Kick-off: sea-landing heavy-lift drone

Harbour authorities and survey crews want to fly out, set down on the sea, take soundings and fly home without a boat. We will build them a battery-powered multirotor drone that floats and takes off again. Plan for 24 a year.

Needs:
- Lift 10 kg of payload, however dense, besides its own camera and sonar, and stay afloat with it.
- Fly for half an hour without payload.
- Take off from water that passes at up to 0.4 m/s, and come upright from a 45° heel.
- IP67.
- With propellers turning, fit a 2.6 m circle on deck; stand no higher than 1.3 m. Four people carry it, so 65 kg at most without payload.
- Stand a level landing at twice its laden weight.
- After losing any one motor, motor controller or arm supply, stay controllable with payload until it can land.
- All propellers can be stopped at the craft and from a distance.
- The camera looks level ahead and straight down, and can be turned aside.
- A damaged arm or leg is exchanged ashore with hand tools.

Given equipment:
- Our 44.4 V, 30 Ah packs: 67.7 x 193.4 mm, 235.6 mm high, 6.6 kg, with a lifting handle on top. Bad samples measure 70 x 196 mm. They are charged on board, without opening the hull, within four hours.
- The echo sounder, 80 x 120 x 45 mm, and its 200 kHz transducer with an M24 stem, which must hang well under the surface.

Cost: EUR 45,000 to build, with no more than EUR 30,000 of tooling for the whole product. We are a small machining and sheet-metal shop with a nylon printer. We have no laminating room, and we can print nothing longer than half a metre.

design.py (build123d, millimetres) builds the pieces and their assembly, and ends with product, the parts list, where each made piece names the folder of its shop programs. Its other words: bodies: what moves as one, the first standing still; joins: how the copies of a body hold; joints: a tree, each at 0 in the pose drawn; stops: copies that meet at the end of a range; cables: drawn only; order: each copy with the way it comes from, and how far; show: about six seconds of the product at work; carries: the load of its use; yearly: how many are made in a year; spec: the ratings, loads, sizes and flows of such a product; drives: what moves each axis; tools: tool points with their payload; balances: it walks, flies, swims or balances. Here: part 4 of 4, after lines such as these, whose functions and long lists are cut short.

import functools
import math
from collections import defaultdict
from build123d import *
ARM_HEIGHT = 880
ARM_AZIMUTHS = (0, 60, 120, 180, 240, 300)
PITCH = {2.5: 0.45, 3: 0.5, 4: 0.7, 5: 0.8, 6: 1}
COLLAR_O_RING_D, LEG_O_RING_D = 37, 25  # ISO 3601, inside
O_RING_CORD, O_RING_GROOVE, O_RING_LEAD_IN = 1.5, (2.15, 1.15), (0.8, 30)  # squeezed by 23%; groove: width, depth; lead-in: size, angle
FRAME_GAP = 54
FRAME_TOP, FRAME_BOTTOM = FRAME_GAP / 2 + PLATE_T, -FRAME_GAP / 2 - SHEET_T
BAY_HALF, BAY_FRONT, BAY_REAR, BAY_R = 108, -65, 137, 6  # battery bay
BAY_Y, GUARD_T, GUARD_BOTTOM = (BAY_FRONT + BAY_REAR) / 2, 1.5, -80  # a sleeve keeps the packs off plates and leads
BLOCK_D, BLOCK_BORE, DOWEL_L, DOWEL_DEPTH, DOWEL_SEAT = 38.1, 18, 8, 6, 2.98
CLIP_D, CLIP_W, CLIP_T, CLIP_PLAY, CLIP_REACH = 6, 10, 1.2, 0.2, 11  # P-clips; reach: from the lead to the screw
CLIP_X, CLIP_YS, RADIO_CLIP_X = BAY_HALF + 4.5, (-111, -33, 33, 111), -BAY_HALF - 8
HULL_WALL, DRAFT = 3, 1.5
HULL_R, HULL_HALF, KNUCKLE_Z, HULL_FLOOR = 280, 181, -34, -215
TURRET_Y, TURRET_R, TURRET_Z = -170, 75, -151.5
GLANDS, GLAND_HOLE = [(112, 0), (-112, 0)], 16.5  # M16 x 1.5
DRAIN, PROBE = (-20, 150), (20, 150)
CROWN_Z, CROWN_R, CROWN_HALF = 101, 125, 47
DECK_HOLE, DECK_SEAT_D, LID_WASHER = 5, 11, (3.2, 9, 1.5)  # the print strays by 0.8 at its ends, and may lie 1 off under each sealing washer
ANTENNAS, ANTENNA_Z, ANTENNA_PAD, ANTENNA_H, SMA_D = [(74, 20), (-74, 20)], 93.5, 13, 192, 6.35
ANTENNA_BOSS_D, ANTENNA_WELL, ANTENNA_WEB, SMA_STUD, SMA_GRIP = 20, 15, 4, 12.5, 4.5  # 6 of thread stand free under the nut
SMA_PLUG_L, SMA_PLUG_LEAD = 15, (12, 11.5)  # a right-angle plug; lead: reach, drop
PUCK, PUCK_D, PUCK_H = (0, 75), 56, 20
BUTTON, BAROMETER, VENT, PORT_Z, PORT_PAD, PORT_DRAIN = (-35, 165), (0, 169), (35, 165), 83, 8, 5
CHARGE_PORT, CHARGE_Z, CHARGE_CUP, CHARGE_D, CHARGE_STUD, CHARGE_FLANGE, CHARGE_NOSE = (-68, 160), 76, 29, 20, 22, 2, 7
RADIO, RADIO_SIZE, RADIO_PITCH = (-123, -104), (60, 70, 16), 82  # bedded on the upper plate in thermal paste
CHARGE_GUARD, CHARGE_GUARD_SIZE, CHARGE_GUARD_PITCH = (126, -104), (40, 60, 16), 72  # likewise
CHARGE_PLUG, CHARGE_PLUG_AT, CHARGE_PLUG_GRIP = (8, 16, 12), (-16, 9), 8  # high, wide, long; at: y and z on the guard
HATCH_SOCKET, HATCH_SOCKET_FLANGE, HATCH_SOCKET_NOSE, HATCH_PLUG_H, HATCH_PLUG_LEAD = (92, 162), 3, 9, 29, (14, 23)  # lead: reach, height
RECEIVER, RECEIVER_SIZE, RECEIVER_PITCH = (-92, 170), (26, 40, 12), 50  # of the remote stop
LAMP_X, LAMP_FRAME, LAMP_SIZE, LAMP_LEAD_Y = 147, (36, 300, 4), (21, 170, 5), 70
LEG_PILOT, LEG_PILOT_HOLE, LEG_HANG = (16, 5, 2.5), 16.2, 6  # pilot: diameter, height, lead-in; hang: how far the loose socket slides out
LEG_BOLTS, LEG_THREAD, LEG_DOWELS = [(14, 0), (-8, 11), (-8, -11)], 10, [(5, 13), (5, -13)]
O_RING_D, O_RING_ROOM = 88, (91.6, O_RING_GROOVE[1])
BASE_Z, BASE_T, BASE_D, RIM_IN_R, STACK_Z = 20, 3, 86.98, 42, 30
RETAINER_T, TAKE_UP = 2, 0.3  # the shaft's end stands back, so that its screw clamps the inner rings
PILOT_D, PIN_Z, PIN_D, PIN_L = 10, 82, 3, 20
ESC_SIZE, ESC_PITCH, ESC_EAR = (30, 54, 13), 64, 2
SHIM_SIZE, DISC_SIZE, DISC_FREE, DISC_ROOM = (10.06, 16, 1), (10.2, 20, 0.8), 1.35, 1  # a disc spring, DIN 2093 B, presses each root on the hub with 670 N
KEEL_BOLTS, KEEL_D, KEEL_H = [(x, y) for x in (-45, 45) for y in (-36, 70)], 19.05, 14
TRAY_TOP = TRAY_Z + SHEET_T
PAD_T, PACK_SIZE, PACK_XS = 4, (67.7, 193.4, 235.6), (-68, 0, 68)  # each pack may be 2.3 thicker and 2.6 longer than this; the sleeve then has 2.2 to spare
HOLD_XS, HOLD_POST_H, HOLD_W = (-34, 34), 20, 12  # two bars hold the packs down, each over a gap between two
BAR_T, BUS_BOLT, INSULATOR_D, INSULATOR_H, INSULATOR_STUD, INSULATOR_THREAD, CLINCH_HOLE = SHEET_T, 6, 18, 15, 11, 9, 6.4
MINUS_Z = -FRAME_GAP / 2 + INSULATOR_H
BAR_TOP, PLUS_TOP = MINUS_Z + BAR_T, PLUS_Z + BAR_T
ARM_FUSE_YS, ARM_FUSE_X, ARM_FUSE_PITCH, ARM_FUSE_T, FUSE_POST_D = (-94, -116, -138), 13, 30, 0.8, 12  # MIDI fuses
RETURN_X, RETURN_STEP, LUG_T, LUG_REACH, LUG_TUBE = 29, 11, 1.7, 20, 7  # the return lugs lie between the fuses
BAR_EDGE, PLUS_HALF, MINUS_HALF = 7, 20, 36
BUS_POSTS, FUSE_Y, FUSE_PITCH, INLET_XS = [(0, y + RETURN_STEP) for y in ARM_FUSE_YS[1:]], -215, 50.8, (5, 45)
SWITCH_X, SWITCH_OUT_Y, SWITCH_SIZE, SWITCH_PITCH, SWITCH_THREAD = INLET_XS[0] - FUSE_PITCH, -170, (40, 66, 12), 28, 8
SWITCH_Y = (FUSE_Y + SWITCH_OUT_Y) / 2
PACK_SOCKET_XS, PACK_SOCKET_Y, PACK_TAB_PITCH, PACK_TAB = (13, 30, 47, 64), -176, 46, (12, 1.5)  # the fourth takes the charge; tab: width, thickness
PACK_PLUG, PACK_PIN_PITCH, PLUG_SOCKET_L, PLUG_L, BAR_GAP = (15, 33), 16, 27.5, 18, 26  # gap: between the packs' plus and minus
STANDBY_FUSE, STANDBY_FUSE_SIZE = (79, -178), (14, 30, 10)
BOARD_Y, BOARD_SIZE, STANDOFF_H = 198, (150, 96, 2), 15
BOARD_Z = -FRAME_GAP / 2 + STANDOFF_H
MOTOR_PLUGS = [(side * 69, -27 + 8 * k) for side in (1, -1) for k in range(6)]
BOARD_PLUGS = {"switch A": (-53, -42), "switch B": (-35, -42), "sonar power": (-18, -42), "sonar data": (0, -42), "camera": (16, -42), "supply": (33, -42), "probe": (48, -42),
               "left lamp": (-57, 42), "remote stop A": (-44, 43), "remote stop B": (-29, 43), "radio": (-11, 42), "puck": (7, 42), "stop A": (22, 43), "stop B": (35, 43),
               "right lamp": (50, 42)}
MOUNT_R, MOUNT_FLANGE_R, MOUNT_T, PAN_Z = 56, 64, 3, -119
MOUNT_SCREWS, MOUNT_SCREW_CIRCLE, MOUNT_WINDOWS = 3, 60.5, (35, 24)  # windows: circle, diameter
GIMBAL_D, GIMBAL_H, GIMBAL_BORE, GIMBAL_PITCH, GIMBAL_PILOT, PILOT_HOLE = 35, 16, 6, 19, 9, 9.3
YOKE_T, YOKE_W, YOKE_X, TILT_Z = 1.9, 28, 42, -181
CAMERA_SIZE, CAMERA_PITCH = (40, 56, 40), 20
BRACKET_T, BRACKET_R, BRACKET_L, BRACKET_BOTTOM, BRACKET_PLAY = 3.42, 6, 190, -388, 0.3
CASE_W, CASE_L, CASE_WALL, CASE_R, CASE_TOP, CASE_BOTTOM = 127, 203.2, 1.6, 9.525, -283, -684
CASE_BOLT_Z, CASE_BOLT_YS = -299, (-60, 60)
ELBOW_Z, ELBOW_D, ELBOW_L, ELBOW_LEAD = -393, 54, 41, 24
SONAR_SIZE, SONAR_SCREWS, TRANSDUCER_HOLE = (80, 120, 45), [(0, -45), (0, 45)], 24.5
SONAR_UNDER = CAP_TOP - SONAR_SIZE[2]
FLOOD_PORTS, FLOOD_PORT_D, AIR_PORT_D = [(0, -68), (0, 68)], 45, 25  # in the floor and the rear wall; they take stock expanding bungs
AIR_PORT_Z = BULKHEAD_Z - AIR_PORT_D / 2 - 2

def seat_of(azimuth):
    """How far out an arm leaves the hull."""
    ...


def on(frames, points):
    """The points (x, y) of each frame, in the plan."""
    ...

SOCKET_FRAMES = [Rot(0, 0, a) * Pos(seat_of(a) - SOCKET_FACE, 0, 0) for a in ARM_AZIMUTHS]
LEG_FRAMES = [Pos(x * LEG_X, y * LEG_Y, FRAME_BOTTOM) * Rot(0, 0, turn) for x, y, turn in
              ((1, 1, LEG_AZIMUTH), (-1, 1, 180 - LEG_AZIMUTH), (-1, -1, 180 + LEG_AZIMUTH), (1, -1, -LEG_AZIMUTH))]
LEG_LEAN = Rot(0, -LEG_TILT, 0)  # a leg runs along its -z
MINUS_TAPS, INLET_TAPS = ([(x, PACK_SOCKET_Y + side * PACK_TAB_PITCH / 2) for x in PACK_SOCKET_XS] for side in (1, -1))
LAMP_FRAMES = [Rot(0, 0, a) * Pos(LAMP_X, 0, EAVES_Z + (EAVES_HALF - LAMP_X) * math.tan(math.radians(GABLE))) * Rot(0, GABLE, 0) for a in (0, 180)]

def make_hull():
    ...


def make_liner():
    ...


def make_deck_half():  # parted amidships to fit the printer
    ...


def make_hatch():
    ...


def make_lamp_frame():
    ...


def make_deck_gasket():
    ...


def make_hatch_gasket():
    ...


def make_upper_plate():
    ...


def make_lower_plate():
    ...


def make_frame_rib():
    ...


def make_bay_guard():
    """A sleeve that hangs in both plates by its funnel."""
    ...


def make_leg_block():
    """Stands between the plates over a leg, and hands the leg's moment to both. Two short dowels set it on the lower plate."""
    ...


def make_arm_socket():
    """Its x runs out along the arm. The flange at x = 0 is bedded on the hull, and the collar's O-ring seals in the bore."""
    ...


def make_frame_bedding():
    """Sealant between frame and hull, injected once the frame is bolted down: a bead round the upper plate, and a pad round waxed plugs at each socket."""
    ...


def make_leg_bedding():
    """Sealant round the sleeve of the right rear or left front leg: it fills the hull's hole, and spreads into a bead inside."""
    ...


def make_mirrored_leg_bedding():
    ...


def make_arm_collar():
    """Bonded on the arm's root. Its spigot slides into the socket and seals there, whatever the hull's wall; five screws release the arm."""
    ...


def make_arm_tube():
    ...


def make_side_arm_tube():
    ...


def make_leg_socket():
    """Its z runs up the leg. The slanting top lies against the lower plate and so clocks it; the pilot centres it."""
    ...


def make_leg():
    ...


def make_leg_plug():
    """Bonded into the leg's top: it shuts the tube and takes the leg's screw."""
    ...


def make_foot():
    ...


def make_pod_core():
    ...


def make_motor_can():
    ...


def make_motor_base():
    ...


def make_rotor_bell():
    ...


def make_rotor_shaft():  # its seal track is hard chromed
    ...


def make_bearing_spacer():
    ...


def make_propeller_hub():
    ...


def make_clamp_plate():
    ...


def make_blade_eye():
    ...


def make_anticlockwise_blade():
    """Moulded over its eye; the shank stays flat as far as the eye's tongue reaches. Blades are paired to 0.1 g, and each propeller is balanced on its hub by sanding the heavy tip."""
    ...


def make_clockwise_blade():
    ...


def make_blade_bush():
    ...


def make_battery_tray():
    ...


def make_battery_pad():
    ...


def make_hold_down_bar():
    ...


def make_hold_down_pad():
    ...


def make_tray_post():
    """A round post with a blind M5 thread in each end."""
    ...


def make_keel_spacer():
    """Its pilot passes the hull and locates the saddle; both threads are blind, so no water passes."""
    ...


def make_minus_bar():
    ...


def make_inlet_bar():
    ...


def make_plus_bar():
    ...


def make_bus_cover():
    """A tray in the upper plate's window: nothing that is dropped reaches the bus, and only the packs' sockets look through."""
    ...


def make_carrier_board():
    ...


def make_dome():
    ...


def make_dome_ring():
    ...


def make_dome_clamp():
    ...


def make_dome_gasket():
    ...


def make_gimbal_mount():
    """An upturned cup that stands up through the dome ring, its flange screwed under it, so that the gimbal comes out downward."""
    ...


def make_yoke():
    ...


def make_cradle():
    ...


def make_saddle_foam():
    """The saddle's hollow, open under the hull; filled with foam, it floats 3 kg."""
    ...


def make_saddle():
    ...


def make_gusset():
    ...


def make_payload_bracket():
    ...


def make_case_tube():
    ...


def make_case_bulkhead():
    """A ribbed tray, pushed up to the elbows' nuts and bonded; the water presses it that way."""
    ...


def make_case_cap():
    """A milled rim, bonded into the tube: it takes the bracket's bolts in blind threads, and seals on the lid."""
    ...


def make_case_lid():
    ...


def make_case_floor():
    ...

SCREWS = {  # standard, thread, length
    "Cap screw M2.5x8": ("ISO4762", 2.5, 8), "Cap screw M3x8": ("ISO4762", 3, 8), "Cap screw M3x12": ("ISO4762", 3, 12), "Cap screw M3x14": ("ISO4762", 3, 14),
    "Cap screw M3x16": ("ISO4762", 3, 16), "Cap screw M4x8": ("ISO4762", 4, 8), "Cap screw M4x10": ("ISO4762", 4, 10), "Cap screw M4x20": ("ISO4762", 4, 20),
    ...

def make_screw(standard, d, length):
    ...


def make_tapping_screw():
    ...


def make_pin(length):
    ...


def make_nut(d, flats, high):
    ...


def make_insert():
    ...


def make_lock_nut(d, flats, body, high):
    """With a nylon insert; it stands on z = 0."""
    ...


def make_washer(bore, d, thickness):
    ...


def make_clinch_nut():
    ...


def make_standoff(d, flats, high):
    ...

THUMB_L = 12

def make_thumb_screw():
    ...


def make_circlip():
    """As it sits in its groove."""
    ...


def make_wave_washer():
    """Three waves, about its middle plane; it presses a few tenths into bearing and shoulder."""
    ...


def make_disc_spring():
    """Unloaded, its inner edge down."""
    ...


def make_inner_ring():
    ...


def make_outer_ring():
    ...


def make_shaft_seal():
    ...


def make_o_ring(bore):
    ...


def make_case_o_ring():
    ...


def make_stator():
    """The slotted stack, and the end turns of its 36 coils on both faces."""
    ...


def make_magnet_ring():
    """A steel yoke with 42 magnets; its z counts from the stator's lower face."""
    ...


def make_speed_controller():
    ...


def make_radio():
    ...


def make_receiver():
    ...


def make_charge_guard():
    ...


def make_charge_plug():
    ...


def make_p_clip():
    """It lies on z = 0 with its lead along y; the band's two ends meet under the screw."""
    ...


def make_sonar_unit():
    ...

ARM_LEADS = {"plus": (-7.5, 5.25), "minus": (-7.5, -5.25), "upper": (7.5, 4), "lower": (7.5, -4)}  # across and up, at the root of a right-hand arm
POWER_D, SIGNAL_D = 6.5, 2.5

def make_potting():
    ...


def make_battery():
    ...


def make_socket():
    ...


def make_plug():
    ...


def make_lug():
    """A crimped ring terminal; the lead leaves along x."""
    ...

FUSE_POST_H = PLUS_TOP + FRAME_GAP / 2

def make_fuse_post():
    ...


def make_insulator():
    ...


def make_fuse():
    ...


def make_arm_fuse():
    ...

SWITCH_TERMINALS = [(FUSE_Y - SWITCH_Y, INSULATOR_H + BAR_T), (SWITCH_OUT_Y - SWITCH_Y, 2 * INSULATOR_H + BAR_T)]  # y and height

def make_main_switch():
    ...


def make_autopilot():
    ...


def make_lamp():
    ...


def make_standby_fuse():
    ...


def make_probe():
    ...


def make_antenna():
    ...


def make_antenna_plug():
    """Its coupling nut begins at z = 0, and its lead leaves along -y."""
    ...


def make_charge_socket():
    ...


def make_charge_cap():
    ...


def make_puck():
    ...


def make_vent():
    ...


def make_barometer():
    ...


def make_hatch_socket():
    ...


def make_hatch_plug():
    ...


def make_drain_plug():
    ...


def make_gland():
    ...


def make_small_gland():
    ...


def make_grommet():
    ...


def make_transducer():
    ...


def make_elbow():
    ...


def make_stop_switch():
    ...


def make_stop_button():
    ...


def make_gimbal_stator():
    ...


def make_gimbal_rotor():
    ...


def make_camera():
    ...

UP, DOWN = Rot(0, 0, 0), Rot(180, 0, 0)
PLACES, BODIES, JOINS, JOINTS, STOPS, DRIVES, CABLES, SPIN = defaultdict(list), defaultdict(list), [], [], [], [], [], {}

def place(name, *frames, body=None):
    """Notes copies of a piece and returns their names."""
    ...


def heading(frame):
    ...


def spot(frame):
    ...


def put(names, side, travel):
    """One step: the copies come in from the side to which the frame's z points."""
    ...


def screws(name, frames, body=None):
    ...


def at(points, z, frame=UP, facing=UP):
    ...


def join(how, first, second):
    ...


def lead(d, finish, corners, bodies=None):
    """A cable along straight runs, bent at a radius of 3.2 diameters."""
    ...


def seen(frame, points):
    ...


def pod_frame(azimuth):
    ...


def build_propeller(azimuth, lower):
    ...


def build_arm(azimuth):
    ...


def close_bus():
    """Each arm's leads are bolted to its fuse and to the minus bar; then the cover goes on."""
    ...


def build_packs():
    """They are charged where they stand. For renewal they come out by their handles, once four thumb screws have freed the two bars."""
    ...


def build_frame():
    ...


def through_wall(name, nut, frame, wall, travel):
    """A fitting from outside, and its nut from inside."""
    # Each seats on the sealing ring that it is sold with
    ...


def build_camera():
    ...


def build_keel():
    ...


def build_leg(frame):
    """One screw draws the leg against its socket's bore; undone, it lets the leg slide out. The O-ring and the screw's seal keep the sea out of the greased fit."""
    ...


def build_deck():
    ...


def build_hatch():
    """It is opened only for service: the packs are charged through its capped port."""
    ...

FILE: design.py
def build_craft():
    floor = HULL_FLOOR + HULL_WALL
    hull, liner, spacers, probe = place("Hull", UP), place("Liner", UP), place("Keel spacer", *at(KEEL_BOLTS, floor)), place("Leak probe", Pos(*PROBE, floor))
    leg_sockets, pad = place("Leg socket", *[frame * LEG_LEAN for frame in LEG_FRAMES]), place("Battery pad", Pos(0, 0, TRAY_TOP))
    bedding, sleeves = place("Frame bedding", UP), []
    for name, sockets in (("Leg bedding", leg_sockets[::2]), ("Mirrored leg bedding", leg_sockets[1::2])):
        for bead, socket in zip(place(name, UP, Rot(0, 0, 180)), sockets):
            join("glue", [bead], [socket, *hull])
            sleeves.append(bead)
    join("glue", bedding, [*hull, "Upper plate-1", *(f"Arm socket-{k + 1}" for k in range(len(SOCKET_FRAMES)))])
    join("glue", liner + spacers + probe + ["Nut M12-1"], hull)  # with marine sealant; the nut is the drain plug's
    # The leg sockets hang low in their wide holes while the frame comes down; then each is pushed up by its sleeve, turned until it lies flat, and bolted
    hanging = {socket: [-LEG_HANG * v for v in heading(frame * LEG_LEAN)] for socket, frame in zip(leg_sockets, LEG_FRAMES)}
    join("glue", pad, ["Battery tray-1"])
    return [{"put": hull}, put(liner, UP, 250), put(spacers + probe, UP, 250),
            *(step for frame in at(GLANDS, HULL_FLOOR, facing=DOWN) for step in through_wall("Gland", "Nut M16", frame, HULL_WALL, 20)),
            *through_wall("Drain plug", "Nut M12", Pos(*DRAIN, HULL_FLOOR) * DOWN, HULL_WALL, 20), *build_camera(),
            *(put([socket], frame * LEG_LEAN, 170) for socket, frame in zip(leg_sockets, LEG_FRAMES)),
            {"group": "frame", "steps": build_frame()}, {**put(["@frame"], UP, 240), "aside": hanging}, *screws("Button screw M5x10", at(KEEL_BOLTS, TRAY_TOP)),
            *screws("Cap screw M5x70", at(on(LEG_FRAMES, LEG_BOLTS), FRAME_TOP)), {"put": bedding + sleeves, "in_place": "poured"}, put(pad, UP, 240),
            *(step for azimuth in ARM_AZIMUTHS for step in build_arm(azimuth)), *close_bus(),
            *(step for frame in LEG_FRAMES for step in build_leg(frame)), *build_keel(), *build_deck(), *build_packs(), *build_hatch(),
            *(step for azimuth in ARM_AZIMUTHS for lower in (False, True) for step in build_propeller(azimuth, lower))]


# Cables

PLUG_TOP = BOARD_Z + BOARD_SIZE[2] + 6  # where a lead enters a plug on the carrier board
LANE = BAY_HALF + 2.8  # under the lower plate, between guard and tray posts


def wire_arm(azimuth):
    """Supply and signals, from the speed controllers through the arm, and round the battery bay to the bus and the carrier board."""
    side = 1 if math.cos(math.radians(azimuth)) > 0 else -1
    right = azimuth if side > 0 else (180 - azimuth) % 360  # the right-hand arm that this one mirrors
    pod, arm, face, middle = pod_frame(azimuth), Rot(0, 0, right), ESC_SIZE[0] / 2, BASE_Z - ESC_SIZE[2] / 2
    fuse_y = dict(zip((0, 60, 300), ARM_FUSE_YS))[right]
    for k, (name, (across, up)) in enumerate(ARM_LEADS.items()):
        root = lambda r: seen(arm, [(r, across, up)])[0]
        if across < 0:
            y, (lug_x, lug_y, lug_z) = 6 - 12 * k, [(ARM_FUSE_X + ARM_FUSE_PITCH, fuse_y, PLUS_TOP + ARM_FUSE_T), (RETURN_X, fuse_y + RETURN_STEP, BAR_TOP)][k]
            start, z = [(face, y, middle), (26, y, middle), (48, y, 3), (90, y, 3)], lug_z + LUG_TUBE / 2
            way = {0: [root(112), (112, lug_y, z)], 60: [root(207), (119.5, 120, up + 18), (119.5, -50, up + 18), (119.5, lug_y, z)], 300: [root(205), (lug_x + 40, lug_y, z)]}[right]
            way, d, colour = [*way, (lug_x + LUG_REACH, lug_y, z)], POWER_D, ("red", "black")[k]
            lead(4, f"{colour} rubber", seen(pod, [(face, y * 3.3, middle), (face + 13.5, y * 3.3, middle), (face + 13.5, y * 3.3, -middle), (face, y * 3.3, -middle)]))
        else:
            sign, n = math.copysign(1, up), 2 * (0, 300, 60).index(right) + k - 2
            plug_x, plug_y, high = MOTOR_PLUGS[n][0], BOARD_Y + MOTOR_PLUGS[n][1], 10 + up / 2
            start = [(face, 0, sign * middle), (30, 0, sign * middle), (48, 0, sign * 9), (90, 0, sign * 9)]
            way = {0: [root(110), (110, 50, up / 2 - 13), (110, 148, up / 2 - 13), (99, plug_y, up / 2 - 7), (84, plug_y, high)], 60: [root(209), (84, plug_y, high + 7)],
                   300: [root(195), (114, -140, up / 2 - 13), (114, 160, up / 2 - 13), (96, plug_y - 8, up / 2 - 17), (84, plug_y, high)]}[right]
            way, d, colour = [*way, (plug_x, plug_y, high), (plug_x, plug_y, PLUG_TOP)], SIGNAL_D, "white"
        lead(d, f"{colour} rubber", [*seen(pod, start), *((side * x, y, z) for x, y, z in [root(seat_of(azimuth) + 80), *way])])


def to_board(plug, high, offset=0):
    x, y = BOARD_PLUGS[plug]
    return [(x + offset, BOARD_Y + y, high), (x + offset, BOARD_Y + y, PLUG_TOP)]


def from_below(plug, side, z, rise_x, high, offset=0):
    """Along the battery bay under the lower plate, and up in front of the carrier board."""
    return [(side * LANE, 148, z), (rise_x, 148, z), (rise_x, 148, high), *to_board(plug, high, offset)]


def clipped(plug, side, level, offset=0):
    """One of the two leads that P-clips hold on the lower plate beside the bay, and its way up to the carrier board."""
    x, z, high = side * CLIP_X, CLIP_T + 1.5 + 3 * level - FRAME_GAP / 2, 9 + 4 * level
    return [(x, -130, z), (x, 151, z), (side * 84, 151, high), *to_board(plug, high, offset)]


def wire_power():
    mouth_z, front, bar = BAR_TOP + PLUG_SOCKET_L + PLUG_L, BAY_Y - PACK_SIZE[1] / 2 + 4, MINUS_Z + BAR_T / 2
    guard_x, guard_z = CHARGE_GUARD[0] - CHARGE_GUARD_SIZE[0] / 2, FRAME_TOP + CHARGE_PLUG_AT[1]
    for side, z, colour in ((1, mouth_z + 23, "black"), (-1, mouth_z + 30, "red")):
        y = PACK_SOCKET_Y + side * PACK_PIN_PITCH / 2
        for pack_x, x in zip(PACK_XS, PACK_SOCKET_XS):  # each pair lies together and runs forward, away from the compass, so that its fields cancel
            lead(7, f"{colour} rubber", [(pack_x, front, z - 8), (pack_x, -74, z - 8), (x, -132, z), (x, y, z), (x, y, mouth_z)])
        x, out_y, in_y = PACK_SOCKET_XS[-1], CHARGE_GUARD[1] + 14 + 3 * side, CHARGE_GUARD[1] + CHARGE_PLUG_AT[0] + 3 * side
        lead(4, f"{colour} rubber", [(guard_x, out_y, guard_z), (88, out_y, guard_z), (x + 12, -135, z - 5), (x, y, z - 5), (x, y, mouth_z)])
        (x, y), low, apart = CHARGE_PORT, CHARGE_Z - CHARGE_STUD + 4, 2.2 * side  # from the charge port, in a loop that lets the hatch be lifted
        lead(4, f"{colour} rubber", [(x + apart, y - CHARGE_D / 2, low), (x + apart, 135, low), (apart - 50, 105, low + 4), (apart - 45, 50, 78), (35 + apart, 35 + apart, 90), (apart - 25, -25, 90),
                                     (70 + apart, apart - 70, 74), (70 + apart, in_y, guard_z), (guard_x - CHARGE_PLUG[2], in_y, guard_z)])
    (fuse_x, fuse_y), half, fuse_z = STANDBY_FUSE, STANDBY_FUSE_SIZE[1] / 2, (STANDBY_FUSE_SIZE[2] - FRAME_GAP) / 2
    edge = PACK_SOCKET_XS[-1] + BAR_EDGE
    lead(3, "red rubber", [(edge, FUSE_Y, bar), (fuse_x, FUSE_Y + 2, bar), (fuse_x, fuse_y - half - 6, fuse_z), (fuse_x, fuse_y - half, fuse_z)])
    lead(3, "red rubber", [(fuse_x, fuse_y + half, fuse_z), (fuse_x, fuse_y + half + 8, fuse_z), *clipped("supply", 1, 0, -2)])
    lead(3, "black rubber", [(edge, MINUS_TAPS[0][1], bar), (edge + 6, MINUS_TAPS[0][1], bar), (edge + 22, -143, fuse_z + 2), *clipped("supply", 1, 1, 2)])
    for level, plug in enumerate(("switch A", "switch B")):
        x, y, z = SWITCH_X - SWITCH_SIZE[0] / 2, SWITCH_Y + 6 * level, fuse_z + level
        lead(3, "grey rubber", [(x, y, z), (x - 10, y, z), *clipped(plug, -1, level)])


def wire_body():
    for (x, y), plug, rise_x, high in zip(GLANDS, ("sonar data", "sonar power"), (26, 12), (18, 12)):
        side, inside, outlet = math.copysign(1, x), HULL_FLOOR + 8, ELBOW_Z + ELBOW_D / 2 + 8
        elbow_x = side * (CASE_W / 2 + ELBOW_LEAD)
        lead(10, "black rubber", [(elbow_x, y, outlet), (elbow_x, y, outlet + 12), (side * 117, y, -305), (x, y, -262), (x, y, inside)])
        lead(3, "blue rubber", [(x, y, inside), (x, y, -110), (side * LANE, 60, -70), *from_below(plug, side, -70, rise_x, high)])
        lead(3, "blue rubber", [(side * (CASE_W / 2 - 12), 0, ELBOW_Z), (side * 20, 0, ELBOW_Z), (side * 20, 0, SONAR_UNDER)])
    lead(5, "black rubber", [(0, 0, CASE_BOTTOM + 30), (0, 0, SONAR_UNDER)])
    lead(2, "grey rubber", [(*PROBE, HULL_FLOOR + HULL_WALL + 8), (*PROBE, -120), (18, 148, -80), (18, 148, 5), *to_board("probe", 5)])
    bend, cross = YOKE_X + 8.5, PAN_Z - GIMBAL_H - 8.3  # the camera's lead runs on both axes, where it can twist
    way = [(0, TURRET_Y, PAN_Z + 24), (LANE, -75, -56), *from_below("camera", 1, -56, 41, 24)]
    lead(2, "black rubber", [(CAMERA_SIZE[0] / 2, TURRET_Y, TILT_Z), (bend, TURRET_Y, TILT_Z), (bend, TURRET_Y, cross), (0, TURRET_Y, cross), *way], ["camera", "yoke", "yoke", "yoke"] + ["frame"] * len(way))
    tilt_lead = [(YOKE_X - 2, TURRET_Y + 8, TILT_Z + GIMBAL_D / 2 - 2), (YOKE_X - 2, TURRET_Y + 8, cross), (0, TURRET_Y + 1.9, cross)]
    way = [(0, TURRET_Y + 1.9, PAN_Z + 21), (LANE, -75, -59), *from_below("camera", 1, -59, 38.5, 21, 2)]
    lead(1.6, "grey rubber", tilt_lead + way, ["yoke"] * len(tilt_lead) + ["frame"] * len(way))
    lead(1.6, "grey rubber", [(GIMBAL_D / 2, TURRET_Y, PAN_Z - 2), (MOUNT_WINDOWS[0], TURRET_Y, PAN_Z - 2), (MOUNT_WINDOWS[0], TURRET_Y, PAN_Z + 18), (LANE, -75, -62),
                              *from_below("camera", 1, -62, 36, 18, 4)])
    radio_x, radio_z, in_clip = RADIO[0] + RADIO_SIZE[0] / 2, FRAME_TOP + RADIO_SIZE[2] / 2 + 2, FRAME_TOP + CLIP_T + CLIP_D / 2
    lead(CLIP_D, "grey rubber", [(RADIO_CLIP_X, RADIO[1] + RADIO_SIZE[1] / 2, in_clip), (RADIO_CLIP_X, 124, in_clip), (-114, 160, 42), (-108, 203, 45), *to_board("radio", 40)])
    for (x, y), frame, lamp in zip(ANTENNAS, LAMP_FRAMES, ("right lamp", "left lamp")):
        side = math.copysign(1, x)
        start, end = RADIO[1] - 18 - 6 * side, ANTENNA_Z - SMA_STUD + SMA_GRIP - SMA_PLUG_LEAD[1]  # each coaxial lead has a loop that lets the hatch be lifted
        lead(2.5, "black rubber", [(radio_x, start, radio_z), (radio_x + 12, start, radio_z), (-78, start + 8, 74), (20 * (1 - side), -70 - 15 * side, 80 + 2 * side),
                                   (x - side * 25, -45, end + 6), (x, y - 40, end), (x, y - SMA_PLUG_LEAD[0], end)])
        lead(2.5, "grey rubber", [(side * LAMP_X, LAMP_LEAD_Y, frame.position.Z), (side * LAMP_X, LAMP_LEAD_Y, 41), (side * 122, 196, 41), (side * 62, 226, 38), *to_board(lamp, 20)])
    side_x = RECEIVER[0] + RECEIVER_SIZE[0] / 2
    for plug, y in (("remote stop A", RECEIVER[1] + 16), ("remote stop B", RECEIVER[1] + 10)):
        lead(3, "yellow rubber", [(side_x, y, FRAME_TOP + 6), (side_x + 14, y, FRAME_TOP + 6), *to_board(plug, 24)])
    # The hatch's leads gather in one loom, whose loop lets the hatch be lifted and its plug undone
    x, y = HATCH_SOCKET
    knot, outlet = (-22, 88, 80), FRAME_TOP + HATCH_SOCKET_FLANGE + HATCH_PLUG_LEAD[1]
    lead(6, "grey rubber", [knot, (-80, 88, 77), (-80, 127, 68), (x, 127, 64), (x, y - HATCH_PLUG_LEAD[0], outlet)])
    for way in ([(*PUCK, CROWN_Z - 12), (*PUCK, 78), (-10, 86, 78)], [(*BAROMETER, PORT_Z - PORT_PAD - 8), (*BAROMETER, 55), (0, 145, 55), (8, 140, 82), (8, 92, 84)],
                *([(BUTTON[0] + 4 * pole, BUTTON[1], PORT_Z - 33), (BUTTON[0] + 4 * pole, BUTTON[1], 39), (2 * pole - 14, 152, 39), (2 * pole - 12, 142, 82), (2 * pole - 4, 96, 85)]
                  for pole in (-1, 1))):
        lead(3, "grey rubber", [*way, knot])
    for k, plug in enumerate(("puck", "stop A", "stop B")):
        lane = y + 3.5 * (k - 1)
        lead(3, "grey rubber", [(x, lane, FRAME_TOP - 12), (x, lane, 9), (66, lane, 9), (52, lane + 8, 27 + 3.5 * k), *to_board(plug, 27)])


ORDER = build_craft()
for arm_azimuth in ARM_AZIMUTHS:
    wire_arm(arm_azimuth)
wire_power()
wire_body()


def copies(name, shape):
    return [frame * shape for frame in PLACES[name]]


def screw_copies(name):
    return copies(name, make_screw(*SCREWS[name]))


if __name__ == "__main__":
    assembly = Compound(children=[
        *copies("Hull", make_hull()),  # Hull
        *copies("Liner", make_liner()),  # Liner
        *copies("Deck half", make_deck_half()),  # Deck half
        *copies("Hatch", make_hatch()),  # Hatch
        *copies("Lamp frame", make_lamp_frame()),  # Lamp frame
        *copies("Deck gasket", make_deck_gasket()),  # Deck gasket
        *copies("Hatch gasket", make_hatch_gasket()),  # Hatch gasket
        *copies("Upper plate", make_upper_plate()),  # Upper plate
        *copies("Lower plate", make_lower_plate()),  # Lower plate
        *copies("Frame rib", make_frame_rib()),  # Frame rib
        *copies("Bay guard", make_bay_guard()),  # Bay guard
        *copies("Leg block", make_leg_block()),  # Leg block
        *copies("Arm socket", make_arm_socket()),  # Arm socket
        *copies("Arm collar", make_arm_collar()),  # Arm collar
        *copies("Arm tube", make_arm_tube()),  # Arm tube
        *copies("Side arm tube", make_side_arm_tube()),  # Side arm tube
        *copies("Leg socket", make_leg_socket()),  # Leg socket
        *copies("Leg", make_leg()),  # Leg
        *copies("Leg plug", make_leg_plug()),  # Leg plug
        *copies("Foot", make_foot()),  # Foot
        *copies("Pod core", make_pod_core()),  # Pod core
        *copies("Motor can", make_motor_can()),  # Motor can
        *copies("Motor base", make_motor_base()),  # Motor base
        *copies("Rotor bell", make_rotor_bell()),  # Rotor bell
        *copies("Rotor shaft", make_rotor_shaft()),  # Rotor shaft
        *copies("Bearing spacer", make_bearing_spacer()),  # Bearing spacer
        *copies("Propeller hub", make_propeller_hub()),  # Propeller hub
        *copies("Clamp plate", make_clamp_plate()),  # Clamp plate
        *copies("Anticlockwise blade", make_anticlockwise_blade()),  # Anticlockwise blade
        *copies("Clockwise blade", make_clockwise_blade()),  # Clockwise blade
        *copies("Blade eye", make_blade_eye()),  # Blade eye
        *copies("Blade bush", make_blade_bush()),  # Blade bush
        *copies("Battery tray", make_battery_tray()),  # Battery tray
        *copies("Battery pad", make_battery_pad()),  # Battery pad
        *copies("Hold-down bar", make_hold_down_bar()),  # Hold-down bar
        *copies("Hold-down pad", make_hold_down_pad()),  # Hold-down pad
        *copies("Tray post", make_tray_post()),  # Tray post
        *copies("Keel spacer", make_keel_spacer()),  # Keel spacer
        *copies("Minus bar", make_minus_bar()),  # Minus bar
        *copies("Inlet bar", make_inlet_bar()),  # Inlet bar
        *copies("Plus bar", make_plus_bar()),  # Plus bar
        *copies("Bus cover", make_bus_cover()),  # Bus cover
        *copies("Carrier board", make_carrier_board()),  # Carrier board
        *copies("Dome", make_dome()),  # Dome
        *copies("Dome ring", make_dome_ring()),  # Dome ring
        *copies("Dome clamp", make_dome_clamp()),  # Dome clamp
        *copies("Dome gasket", make_dome_gasket()),  # Dome gasket
        *copies("Gimbal mount", make_gimbal_mount()),  # Gimbal mount
        *copies("Yoke", make_yoke()),  # Yoke
        *copies("Cradle", make_cradle()),  # Cradle
        *copies("Saddle", make_saddle()),  # Saddle
        *copies("Gusset", make_gusset()),  # Gusset
        *copies("Payload bracket", make_payload_bracket()),  # Payload bracket
        *copies("Case tube", make_case_tube()),  # Case tube
        *copies("Case cap", make_case_cap()),  # Case cap
        *copies("Case bulkhead", make_case_bulkhead()),  # Case bulkhead
        *copies("Case lid", make_case_lid()),  # Case lid
        *copies("Case floor", make_case_floor()),  # Case floor
        *copies("Tapping screw", make_tapping_screw()),  # Tapping screw
        *copies("Insert", make_insert()),  # Insert
        *copies("Dowel", make_pin(DOWEL_L)),  # Dowel
        *copies("Drive pin", make_pin(PIN_L)),  # Drive pin
        *copies("Retaining washer", make_washer(5.3, 15, RETAINER_T)),  # Retaining washer
        *copies("Washer M4", make_washer(4.3, 9, 0.8)),  # Washer M4
        *copies("Sealing washer", make_washer(*LID_WASHER)),  # Sealing washer
        *copies("P-clip", make_p_clip()),  # P-clip
        *copies("Shim washer", make_washer(5.3, 15, BRACKET_PLAY)),  # Shim washer
        *copies("Lock nut M3", make_lock_nut(3, 5.5, 2.4, 4)),  # Lock nut M3
        *copies("Lock nut M6", make_lock_nut(6, 10, 5.2, 7)),  # Lock nut M6
        *copies("Clinch nut", make_clinch_nut()),  # Clinch nut
        *copies("Standoff", make_standoff(3, 5.5, STANDOFF_H)),  # Standoff
        *copies("Hold-down post", make_standoff(5, 8, HOLD_POST_H)),  # Hold-down post
        *copies("Thumb screw", make_thumb_screw()),  # Thumb screw
        *copies("Bearing inner ring", make_inner_ring()),  # Bearing inner ring
        *copies("Bearing outer ring", make_outer_ring()),  # Bearing outer ring
        *copies("Circlip", make_circlip()),  # Circlip
        *copies("Wave washer", make_wave_washer()),  # Wave washer
        *copies("Shim ring", make_washer(*SHIM_SIZE)),  # Shim ring
        *copies("Disc spring", make_disc_spring()),  # Disc spring
        *copies("Shaft seal", make_shaft_seal()),  # Shaft seal
        *copies("Pod O-ring", make_o_ring(O_RING_D)),  # Pod O-ring
        *copies("Collar O-ring", make_o_ring(COLLAR_O_RING_D)),  # Collar O-ring
        *copies("Leg O-ring", make_o_ring(LEG_O_RING_D)),  # Leg O-ring
        *copies("Case O-ring", make_case_o_ring()),  # Case O-ring
        *copies("Stator", make_stator()),  # Stator
        *copies("Magnet ring", make_magnet_ring()),  # Magnet ring
        *copies("Speed controller", make_speed_controller()),  # Speed controller
        *copies("Potting", make_potting()),  # Potting
        *copies("Frame bedding", make_frame_bedding()),  # Frame bedding
        *copies("Leg bedding", make_leg_bedding()),  # Leg bedding
        *copies("Mirrored leg bedding", make_mirrored_leg_bedding()),  # Mirrored leg bedding
        *copies("Saddle foam", make_saddle_foam()),  # Saddle foam
        *copies("Battery", make_battery()),  # Battery
        *copies("Arm lead lug", make_lug()),  # Arm lead lug
        *copies("Pack lead socket", make_socket()),  # Pack lead socket
        *copies("Pack lead plug", make_plug()),  # Pack lead plug
        *copies("Insulator", make_insulator()),  # Insulator
        *copies("Fuse", make_fuse()),  # Fuse
        *copies("Arm fuse", make_arm_fuse()),  # Arm fuse
        *copies("Fuse post", make_fuse_post()),  # Fuse post
        *copies("Standby fuse", make_standby_fuse()),  # Standby fuse
        *copies("Main switch", make_main_switch()),  # Main switch
        *copies("Stop receiver", make_receiver()),  # Stop receiver
        *copies("Flight controller", make_autopilot()),  # Flight controller
        *copies("Radio", make_radio()),  # Radio
        *copies("Antenna", make_antenna()),  # Antenna
        *copies("Antenna nut", make_nut(SMA_D, 8, 2.5)),  # Antenna nut
        *copies("Antenna plug", make_antenna_plug()),  # Antenna plug
        *copies("Charge socket", make_charge_socket()),  # Charge socket
        *copies("Charge cap", make_charge_cap()),  # Charge cap
        *copies("Charge guard", make_charge_guard()),  # Charge guard
        *copies("Charge lead plug", make_charge_plug()),  # Charge lead plug
        *copies("Satellite puck", make_puck()),  # Satellite puck
        *copies("Vent", make_vent()),  # Vent
        *copies("Barometer", make_barometer()),  # Barometer
        *copies("Hatch socket", make_hatch_socket()),  # Hatch socket
        *copies("Hatch plug", make_hatch_plug()),  # Hatch plug
        *copies("Drain plug", make_drain_plug()),  # Drain plug
        *copies("Gland", make_gland()),  # Gland
        *copies("Transducer gland", make_small_gland()),  # Transducer gland
        *copies("Grommet", make_grommet()),  # Grommet
        *copies("Nut M12", make_nut(12, 17, 5)),  # Nut M12
        *copies("Nut M16", make_nut(16, 22, 5)),  # Nut M16
        *copies("Nut M20", make_nut(20, 26, 6)),  # Nut M20
        *copies("Nut M24", make_nut(24, 32, 8)),  # Nut M24
        *copies("Stop switch", make_stop_switch()),  # Stop switch
        *copies("Stop button", make_stop_button()),  # Stop button
        *copies("Stop nut", make_nut(16, 18, 3)),  # Stop nut
        *copies("Navigation lamp", make_lamp()),  # Navigation lamp
        *copies("Leak probe", make_probe()),  # Leak probe
        *copies("Gimbal stator", make_gimbal_stator()),  # Gimbal stator
        *copies("Gimbal rotor", make_gimbal_rotor()),  # Gimbal rotor
        *copies("Camera", make_camera()),  # Camera
        *copies("Sonar unit", make_sonar_unit()),  # Sonar unit
        *copies("Transducer", make_transducer()),  # Transducer
        *copies("Elbow", make_elbow()),  # Elbow
        *screw_copies("Cap screw M2.5x8"),  # Cap screw M2.5x8
        *screw_copies("Cap screw M3x8"),  # Cap screw M3x8
        *screw_copies("Cap screw M3x12"),  # Cap screw M3x12
        *screw_copies("Cap screw M3x14"),  # Cap screw M3x14
        *screw_copies("Cap screw M3x16"),  # Cap screw M3x16
        *screw_copies("Cap screw M4x8"),  # Cap screw M4x8
        *screw_copies("Cap screw M4x10"),  # Cap screw M4x10
        *screw_copies("Cap screw M4x20"),  # Cap screw M4x20
        *screw_copies("Cap screw M4x55"),  # Cap screw M4x55
        *screw_copies("Cap screw M5x12"),  # Cap screw M5x12
        *screw_copies("Cap screw M5x60"),  # Cap screw M5x60
        *screw_copies("Cap screw M5x70"),  # Cap screw M5x70
        *screw_copies("Cap screw M6x10"),  # Cap screw M6x10
        *screw_copies("Button screw M3x5"),  # Button screw M3x5
        *screw_copies("Button screw M3x6"),  # Button screw M3x6
        *screw_copies("Button screw M3x8"),  # Button screw M3x8
        *screw_copies("Button screw M3x20"),  # Button screw M3x20
        *screw_copies("Button screw M4x6"),  # Button screw M4x6
        *screw_copies("Button screw M5x10"),  # Button screw M5x10
        *screw_copies("Button screw M5x12"),  # Button screw M5x12
        *screw_copies("Button screw M5x14"),  # Button screw M5x14
        *screw_copies("Button screw M5x20"),  # Button screw M5x20
        *screw_copies("Sealing screw M4x8"),  # Sealing screw M4x8
        *screw_copies("Sealing screw M5x16"),  # Sealing screw M5x16
    ])

MOTOR = "frameless outer-rotor brushless motor 74 x 25, 36 slots, 42 poles, 120 rpm/V, 44.4 V, 2.6 kW peak"
GIMBAL = "gimbal motor 35 x 16, 12 V, hollow shaft, with bearings, encoder and driver"

STOP = "panel push button 16 mm, latching, flush, two poles, normally closed, IP67, 1 A at 60 V"
SEALANT = "polyurethane marine sealing resin, elastic, for use under water"
CHARGE = "circular power connector M20, 2 keyed contacts, 35 A, IP68"


def made(folder, material, finish):
    return {"folder": folder, "material": material, "finish": finish}


def bought(name, material, finish, grams, **more):
    return {"bought": name, "material": material, "finish": finish, "grams": grams, **more}


def thread(d, start, end, male=False, pitch=None, x=0, y=0):
    return {"male": male, "d": d, "pitch": pitch or PITCH[d], "from": [x, y, start], "to": [x, y, end]}


def screw_entry(name, standard, d, length):
    if name.startswith("Sealing"):
        return bought(f"self-sealing {'socket cap' if standard == 'ISO4762' else 'button head'} screw M{d}x{length}, O-ring under the head", "stainless steel 316", "stainless steel",
                      round(make_screw(standard, d, length).volume * 0.008, 1), threads=[thread(d, 0, -length, True)])
    return {"bought": f"{standard} M{d}x{length}", "material": "stainless steel 316", "finish": "stainless steel"}


def rotors(turns):
    return {name: way * 360 * turns for name, way in SPIN.items()}


product = {
    "name": "Vorasky maritime multirotor",
    "yearly": 24,
    "pieces": {
        "Hull": made("hull", "PC-ABS", "#17171b plastic"),
        "Liner": made("liner", "foam", "light grey foam"),
        "Deck half": made("deck_half", "PA12", "#2b2b2f paint"),
        "Hatch": made("hatch", "PA12", "#2b2b2f paint"),
        "Lamp frame": made("lamp_frame", "PA12", "#2b2b2f paint"),
        "Deck gasket": made("deck_gasket", "foam", "black foam"),
        "Hatch gasket": made("hatch_gasket", "foam", "black foam"),
        "Upper plate": made("upper_plate", "aluminium 6061-T6", "#161618 anodised aluminium"),
        "Lower plate": made("lower_plate", "aluminium 6061-T6", "#161618 anodised aluminium"),
        "Frame rib": made("frame_rib", "aluminium 6061-T6", "#161618 anodised aluminium"),
        "Bay guard": made("bay_guard", "PA12", "light grey plastic"),
        "Leg block": made("leg_block", "aluminium 6061-T6", "aluminium"),
        "Arm socket": made("arm_socket", "aluminium 6061-T6", "#161618 anodised aluminium"),
        "Arm collar": made("arm_collar", "aluminium 6061-T6", "#161618 anodised aluminium"),
        "Arm tube": made("arm_tube", "aluminium 6061-T6", "#111113 anodised aluminium"),
        "Side arm tube": made("side_arm_tube", "aluminium 6061-T6", "#111113 anodised aluminium"),
        "Leg socket": made("leg_socket", "aluminium 6061-T6", "#453e37 anodised aluminium"),
        "Leg": made("leg", "aluminium 6061-T6", "#111113 anodised aluminium"),
        "Leg plug": made("leg_plug", "aluminium 6061-T6", "aluminium"),
        "Foot": made("foot", "rubber EPDM", "black rubber"),
        "Pod core": made("pod_core", "aluminium 6061-T6", "#453e37 anodised aluminium"),
        "Motor can": made("motor_can", "aluminium 6061-T6", "#333336 anodised aluminium"),
        "Motor base": made("motor_base", "aluminium 6061-T6", "aluminium"),
        "Rotor bell": made("rotor_bell", "aluminium 6061-T6", "aluminium"),
        "Rotor shaft": made("rotor_shaft", "stainless steel 316", "chrome"),
        "Bearing spacer": made("bearing_spacer", "aluminium 6061-T6", "aluminium"),
        "Propeller hub": made("propeller_hub", "aluminium 6061-T6", "#161618 anodised aluminium"),
        "Clamp plate": made("clamp_plate", "aluminium 6061-T6", "#6b6b70 anodised aluminium"),
        "Anticlockwise blade": made("anticlockwise_blade", "PPS-GF40", "#1a1a1c plastic"),
        "Clockwise blade": made("clockwise_blade", "PPS-GF40", "#1a1a1c plastic"),
        "Blade eye": made("blade_eye", "stainless spring steel 301", "stainless steel"),
        "Blade bush": made("blade_bush", "stainless steel 316", "stainless steel"),
        "Battery tray": made("battery_tray", "aluminium 6061-T6", "#161618 anodised aluminium"),
        "Battery pad": made("battery_pad", "foam", "dark grey foam"),
        "Hold-down bar": made("hold_down_bar", "aluminium 6061-T6", "#161618 anodised aluminium"),
        "Hold-down pad": made("hold_down_pad", "foam", "dark grey foam"),
        "Tray post": made("tray_post", "aluminium 6061-T6", "aluminium"),
        "Keel spacer": made("keel_spacer", "aluminium 6061-T6", "aluminium"),
        "Minus bar": made("minus_bar", "copper", "tin"),
        "Inlet bar": made("inlet_bar", "copper", "tin"),
        "Plus bar": made("plus_bar", "copper", "tin"),
        "Bus cover": made("bus_cover", "PA12", "light grey plastic"),
        "Carrier board": made("carrier_board", "FR4", "green"),
        "Dome": made("dome", "PC", "clear"),
        "Dome ring": made("dome_ring", "aluminium 6061-T6", "#161618 anodised aluminium"),
        "Dome clamp": made("dome_clamp", "aluminium 6061-T6", "#161618 anodised aluminium"),
        "Dome gasket": made("dome_gasket", "silicone", "black rubber"),
        "Gimbal mount": made("gimbal_mount", "PA12", "light grey plastic"),
        "Yoke": made("yoke", "aluminium 5052-H32", "aluminium"),
        "Cradle": made("cradle", "aluminium 5052-H32", "aluminium"),
        "Saddle": made("saddle", "PA12", "#111113 paint"),
        "Gusset": made("gusset", "aluminium 5052-H32", "#6b6b70 anodised aluminium"),
        "Payload bracket": made("payload_bracket", "aluminium 5052-H32", "#333336 anodised aluminium"),
        "Case tube": made("case_tube", "aluminium 6061-T6", "#19191c anodised aluminium"),
        "Case cap": made("case_cap", "aluminium 6061-T6", "#453e37 anodised aluminium"),
        "Case bulkhead": made("case_bulkhead", "PA12", "#111113 paint"),
        "Case lid": made("case_lid", "aluminium 6061-T6", "#453e37 anodised aluminium"),
        "Case floor": made("case_floor", "aluminium 6061-T6", "#19191c anodised aluminium"),
        "Tapping screw": {"bought": "TAPPING 2.9x9.5", "material": "stainless steel 316", "finish": "stainless steel"},
        "Insert": {"bought": "INSERT M3x5"},
        "Dowel": {"bought": f"ISO2338 {PIN_D}x{DOWEL_L}", "material": "stainless steel 316", "finish": "stainless steel"},
        "Drive pin": {"bought": "ISO2338 3x20", "material": "stainless steel 316", "finish": "stainless steel"},
        "Retaining washer": bought("heavy washer DIN 7349 M5, 5.3 x 15 x 2, stainless", "stainless steel 316", "stainless steel", 2.4),
        "Washer M4": {"bought": "ISO7089 M4", "material": "stainless steel 316", "finish": "stainless steel"},
        "Sealing washer": bought("bonded sealing washer 3.2 x 9 x 1.5, stainless, faced with EPDM", "stainless steel 316", "stainless steel", 0.4),
        "P-clip": bought("P-clip 6 mm, nylon, for M4", "PA6", "black plastic", 0.6, flexible=True),
        "Shim washer": bought("shim washer 5.3 x 15 x 0.3, stainless", "stainless steel 316", "stainless steel", 0.4),
        "Lock nut M3": {"bought": "ISO10511 M3", "material": "stainless steel 316", "finish": "stainless steel"},
        "Lock nut M6": {"bought": "ISO7040 M6", "material": "stainless steel 316", "finish": "stainless steel"},
        "Clinch nut": {"bought": "CLINCH M5"},
        "Standoff": bought("hexagon standoff M3 x 15, female-female, 5.5 across flats, brass", "brass", "brass", 2.64, threads=[thread(3, end, STANDOFF_H / 2) for end in (0, STANDOFF_H)]),
        "Hold-down post": bought("hexagon standoff M5 x 20, female-female, 8 across flats, stainless", "stainless steel 316", "stainless steel", 6, threads=[thread(5, 0, HOLD_POST_H)]),
        "Thumb screw": bought("knurled thumb screw M5 x 12, with collar, head 20 x 11.5, stainless", "stainless steel 316", "stainless steel", 16, threads=[thread(5, 0, -THUMB_L, True)]),
        "Bearing inner ring": {"bought": "BEARING 6901"},
        "Bearing outer ring": {"bought": "BEARING 6901"},
        "Circlip": bought("bore circlip DIN 472 24 x 1.2, groove 25.2 x 1.3", "spring steel", "blackened spring steel", 1.4, flexible=True),
        "Wave washer": bought("wave spring washer 19.6 x 23.7 x 0.3, for a 24 mm bore, 40 N", "stainless spring steel 301", "stainless steel", 0.3, flexible=True),
        "Shim ring": bought("shim ring 10 x 16 x 1, stainless, DIN 988", "stainless steel 316", "stainless steel", 1),
        "Disc spring": bought("disc spring DIN 2093 B, 20 x 10.2 x 0.8, stainless, 750 N", "stainless spring steel 301", "stainless steel", 1.5, flexible=True),
        "Shaft seal": bought("rotary shaft seal 12 x 22 x 7, type AS, FKM, stainless spring", "rubber FKM", "black rubber", 4.1),
        "Pod O-ring": {"bought": "ORING 88x1.5"},
        "Collar O-ring": {"bought": f"ORING {COLLAR_O_RING_D}x{O_RING_CORD}"},
        "Leg O-ring": {"bought": f"ORING {LEG_O_RING_D}x{O_RING_CORD}"},
        "Case O-ring": bought("O-ring 173 x 2.5, EPDM", "rubber EPDM", "black rubber", 3.1),  # 551 round on its centre line, as its groove is
        "Stator": bought(MOTOR, "laminated steel, copper coils", "copper", 370),
        "Magnet ring": bought(MOTOR, "steel ring with neodymium magnets", "nickel", 180),
        "Speed controller": bought("potted brushless speed controller module 12S, 60 A, 80 A peak, sensorless, with plug-in leads", "aluminium, potted", "dark blue plastic", 70),
        "Potting": bought("polyurethane potting resin", "polyurethane resin", "black plastic", 15),
        "Frame bedding": bought(SEALANT, "polyurethane resin", "black rubber", 55),
        "Leg bedding": bought(SEALANT, "polyurethane resin", "black rubber", 6),
        "Mirrored leg bedding": bought(SEALANT, "polyurethane resin", "black rubber", 6),
        "Saddle foam": bought("two-part polyurethane pouring resin that rises to closed-cell foam, 35 g a litre", "polyurethane resin", "yellow foam", 113),
        "Battery": bought("lithium battery pack 12S, 44.4 V, 30 Ah, 240 A, with protection board, thermistor and lifting handle", "lithium pouch cells", "#30507c plastic", 6600),
        "Arm lead lug": bought("bare ring terminal 10 mm2, M5", "copper, tinned", "tin", 3.6),
        "Pack lead socket": bought("keyed power connector with 8 mm pins, shrouded socket with M5 tabs, 150 A, 300 A for seconds", "nylon, gilded copper", "black plastic", 32),
        "Pack lead plug": bought("keyed power connector with 8 mm pins, anti-spark plug, 150 A, 300 A for seconds", "nylon, gilded copper", "black plastic", 20),
        "Insulator": bought("standoff insulator 18 x 15, M6 stud and tapped hole", "glass-filled polyester", "red plastic", 13,
                            threads=[thread(BUS_BOLT, 0, -INSULATOR_STUD, True), thread(BUS_BOLT, INSULATOR_H, INSULATOR_H - INSULATOR_THREAD)]),
        "Fuse": bought("bolt-down fuse MEGA 500 A, 70 V, M6 at 50.8", "tinned copper, nylon", "grey plastic", 20),
        "Arm fuse": bought("bolt-down fuse MIDI 150 A, 70 V, M5 at 30", "tinned copper, nylon", "brown plastic", 4),
        "Fuse post": bought("standoff insulator 12 x 36, M5 brass insert in each end", "glass-filled polyester", "red plastic", 11,
                            threads=[thread(5, 0, INSULATOR_THREAD), thread(5, FUSE_POST_H, FUSE_POST_H - INSULATOR_THREAD)]),
        "Standby fuse": bought("fuse holder with leads and mini blade fuse 7.5 A, 58 V", "nylon", "black plastic", 7),
        "Main switch": bought("solid-state main switch 60 V, 400 A, 800 A peak, with pre-charge and current sensor, control input 9 to 60 V on two locking plugs", "aluminium, potted", "dark grey plastic", 150,
                              threads=[*(thread(BUS_BOLT, high, high - 11, y=y) for y, high in SWITCH_TERMINALS), *(thread(4, 0, SWITCH_THREAD, x=side * SWITCH_PITCH / 2) for side in (-1, 1))]),
        "Stop receiver": bought("remote stop receiver 868 MHz, 9 to 60 V 0.5 W, own antenna, two latching contacts that are open at power-up, two locking plugs", "plastic", "yellow plastic", 20),
        "Flight controller": bought("flight controller module 5 V 2.5 W, 14 outputs, three inertial sensors on a damped inner mount", "aluminium", "orange plastic", 35),
        "Radio": bought("command and video radio module 12 V 8 W", "aluminium", "dark grey plastic", 100),
        "Antenna": bought("rod antenna 2.4 GHz, IP67, SMA bulkhead", "plastic sheath", "black plastic", 30, threads=[thread(SMA_D, 0, -SMA_STUD, True, 0.7)]),
        "Antenna nut": bought("SMA nut 1/4-36", "brass", "brass", 0.5, threads=[thread(SMA_D, 0, -2.5, pitch=0.7)]),
        "Antenna plug": bought("SMA right-angle plug for RG316", "brass", "brass", 4, threads=[thread(SMA_D, 0, -SMA_GRIP - 0.5, pitch=0.7)]),
        "Charge socket": bought(f"{CHARGE}, panel socket", "nylon, gilded copper", "black plastic", 20,
                                threads=[thread(CHARGE_D, 0, -CHARGE_STUD, True, 1.5), thread(CHARGE_D, CHARGE_FLANGE, CHARGE_FLANGE + CHARGE_NOSE, True, 1)]),
        "Charge cap": bought(f"{CHARGE}, tethered sealing cap", "PA6", "black plastic", 3, threads=[thread(CHARGE_D, 0, CHARGE_NOSE + 0.5, pitch=1)]),
        "Charge guard": bought("ideal diode module 60 V, 30 A, with 40 A fuse, keyed inlet socket and outlet leads", "aluminium, potted", "dark grey plastic", 60),
        "Charge lead plug": bought("keyed power plug with 3.5 mm pins, 30 A, 60 A for seconds", "nylon, gilded copper", "yellow plastic", 4),
        "Satellite puck": bought("satellite receiver with compass 5 V 0.5 W, IP67, M12 stud", "plastic", "black plastic", 60, threads=[thread(12, 0, -12, True, 1.5)]),
        "Vent": bought("membrane vent M12 x 1.5, IP68", "PA6", "black plastic", 3, threads=[thread(12, 0, -PORT_PAD - 6, True, 1.5)]),
        "Barometer": bought("gel-filled barometer 5 V, I2C, IP68, M12 stem", "aluminium", "black plastic", 8, threads=[thread(12, 0, -PORT_PAD - 8, True, 1.5)]),
        "Hatch socket": bought("keyed circular connector M16, 19 gilded pins, panel socket", "brass, nylon", "nickel", 22,
                               threads=[thread(16, 0, -12, True, 1.5), thread(16, HATCH_SOCKET_FLANGE, HATCH_SOCKET_FLANGE + HATCH_SOCKET_NOSE, True, 0.75)]),
        "Hatch plug": bought("keyed circular connector M16, 19 gilded pins, right-angle plug with locking ring", "nylon, brass", "black plastic", 20, threads=[thread(16, 0, HATCH_SOCKET_NOSE + 1, pitch=0.75)]),
        "Drain plug": bought("drain plug with sealing ring M12 x 1.5", "PA6", "black plastic", 4, threads=[thread(12, 0, -10, True, 1.5)]),
        "Gland": {"bought": "GLAND M16", "finish": "black plastic"},
        "Transducer gland": {"bought": "GLAND M12", "finish": "black plastic"},
        "Grommet": bought("cable grommet, flanged nylon bush 12 x 8", "PA6", "black plastic", 0.7),
        "Nut M12": bought("locknut M12 x 1.5, nylon", "PA6", "black plastic", 0.8, threads=[thread(12, 0, -5, pitch=1.5)]),
        "Nut M16": bought("locknut M16 x 1.5, nylon", "PA6", "black plastic", 1.3, threads=[thread(16, 0, -5, pitch=1.5)]),
        "Nut M20": bought("locknut M20 x 1.5, nylon", "PA6", "black plastic", 2, threads=[thread(20, 0, -6, pitch=1.5)]),
        "Nut M24": bought("locknut M24 x 1.5, nylon", "PA6", "black plastic", 4, threads=[thread(24, 0, -8, pitch=1.5)]),
        "Stop switch": bought(STOP, "stainless steel 304", "stainless steel", 13.7, threads=[thread(16, 0, -15, True, 1)]),
        "Stop button": bought(STOP, "stainless steel 304", "stainless steel", 2.3),
        "Stop nut": bought("panel nut M16 x 1", "brass", "nickel", 2.4, threads=[thread(16, 0, -3, pitch=1)]),
        "Navigation lamp": bought("potted LED navigation lamp 12 V 2 W, IP68", "polycarbonate", "#b9b9bd plastic", 18),
        "Leak probe": bought("water leak sensor 5 V", "plastic", "blue plastic", 4),
        "Gimbal stator": bought(GIMBAL, "aluminium, copper", "light grey plastic", 26, threads=[thread(3, 0, 4, y=side * GIMBAL_PITCH / 2) for side in (-1, 1)]),
        "Gimbal rotor": bought(GIMBAL, "aluminium, magnets", "light grey plastic", 20, threads=[thread(3, GIMBAL_H, GIMBAL_H - 4, y=side * GIMBAL_PITCH / 2) for side in (-1, 1)]),
        "Camera": bought("10x zoom block camera, full HD, 12 V 3 W", "plastic, glass", "#d8d8dc plastic", 95,
                         threads=[thread(3, -CAMERA_SIZE[2] / 2, 4 - CAMERA_SIZE[2] / 2, x=side * CAMERA_PITCH / 2) for side in (-1, 1)]),
        "Sonar unit": bought("echo sounder module 12 V 8 W", "aluminium", "dark grey plastic", 350, threads=[thread(4, 0, 7, y=y) for _, y in SONAR_SCREWS]),
        "Transducer": bought("through-hull sonar transducer 200 kHz, low profile, M24 stem", "urethane", "black plastic", 150, threads=[thread(24, 0, -30, True, 1.5)]),
        "Elbow": bought("right-angle underwater bulkhead connector, 8 pins, M16 stem", "glass-filled plastic", "#151517 plastic", 110, threads=[thread(16, 0, -12, True, 1.5)]),
        **{name: screw_entry(name, *size) for name, size in SCREWS.items()},
    },
    "bodies": {"frame": [], **BODIES},
    "joins": JOINS,  # every other screw in metal goes in with removable threadlocker too, which also keeps salt water out of its thread
    "joints": JOINTS,
    "stops": STOPS,
    # Each propeller is driven directly. At 4500 rpm a pod lifts 200 N, its upper motor giving 4.2 N m at 53 A against 37.5 V of back-EMF.
    # The craft hovers at 3050 rpm and 1.9 N m, and with 10 kg more at 3300 rpm and 2.25 N m.
    # Under water a controller keeps to the rated torque; a lower blade then clears its arm in water that passes at up to a knot.
    "drives": DRIVES,
    # Afloat it has 11 kg of lift in reserve and rights itself from 56 degrees. For a dense payload the case's ports are bunged: 9 kg and 52 degrees with 10 kg of steel.
    "tools": [{"on": "Payload bracket-1", "at": [0, 0, ARM_HEIGHT + CASE_BOLT_Z], "payload_kg": 10}],
    "carries": [{"on": ["Payload bracket-1"], "newtons": 100}],
    "balances": True,  # it flies; on land it stands on its four legs
    # Motor bus, 44.4 V, 205 A in hover and 660 A for seconds: three packs > paired 8 AWG leads and plugs > inlet bar > 500 A fuse > main switch > plus bar > a 150 A fuse
    #   for each arm > bolted lug > 8 AWG pair > upper speed controller > 12 AWG links > lower one; each feeds its motor (69 A peak) by three phase leads.
    #   Return by bolted lugs on the minus bar. An arm's fuse bears 110 A at full thrust (73%), 138 A at the peak (92%), and 91 A with payload and another pod out (61%).
    #   A short in a pod opens its own fuse, and the other ten rotors fly on.
    # Charge rail, 50.4 V, 30 A, three hours: capped port in the hatch > 12 AWG pair and plug > charge guard > the bus's fourth socket > packs, which balance their own cells.
    #   The guard's diode keeps the port's pins dead, and its fuse is 40 A.
    # Standby rail, 44.4 V, 1 A: inlet bar > 7.5 A standby fuse > J1 on the carrier board, where each regulator and each channel of the stop loop has a fuse (F1 to F5, F11).
    # 5 V, 1 A (U1): flight controller.  5 V, 1 A (U2): its second feed; satellite puck with the barometer on its bus, and leak probe, by a resettable fuse each.
    # 12 V, 2.5 A (U3): sonar; lamps; camera and both gimbal motors with their encoders (leads through the hollow shafts); a resettable fuse for each of the three.
    # 12 V, 1 A (U4): radio, by a clipped lead of its own. Both antennas end on it. The hatch's signal leads pass one keyed connector, which stands in its opening.
    # Signals: one twisted pair from the carrier board to each speed controller; the rotors need no encoders or brakes.
    # Stop loop, 44.4 V, 21 mA, from no regulator, in two channels with their own leads and latched plugs; either one holds the main switch on:
    #   F5 or F11 > a pole of the button > diode > C15 and the stop receiver's supply > a contact of the receiver > C16 > the main switch's control > Q1.
    #   The capacitors bridge 0.15 s with both channels open. Button or receiver cuts all twelve drives within 0.4 s. The receiver is open at power-up, and is closed and
    #   opened from outside the rotors' reach. The loop itself holds Q1 on, through a reset of the flight controller too, which can only open it, by Q3.
    #   C15 also holds the four regulators on, by Q4, so the button is the craft's on/off switch.
    "cables": CABLES,
    "order": ORDER,
    "show": [{"light": True, "seconds": 0.5}, {"move": {**rotors(1), "tilt": 45}, "seconds": 1.5}, {"move": {**rotors(5), "pan": 100, "tilt": 70}, "seconds": 2, "steady": True},
             {"move": {**rotors(11), "pan": -100, "tilt": 10}, "seconds": 2, "steady": True}, {"move": {**rotors(12), "pan": 0, "tilt": 0}, "seconds": 1}],
    "spec": {"grams": 51500, "size": [None, None, 1166], "volts": 44.4, "watts": 9200, "ip": 67, "run_hours": 0.5,
             "flows": [{"of": "water", "bar": 0.07, "in": [*FLOOD_PORTS[0], ARM_HEIGHT + CASE_BOTTOM + 2], "out": [0, CASE_L / 2 - 2, ARM_HEIGHT + AIR_PORT_Z], "bore": 20}],  # the case's flood room
             "loads": [{"on": "Pod core-1", "newtons": 200, "way": [0, 0, 1], "at": spot(pod_frame(0))}]},
}
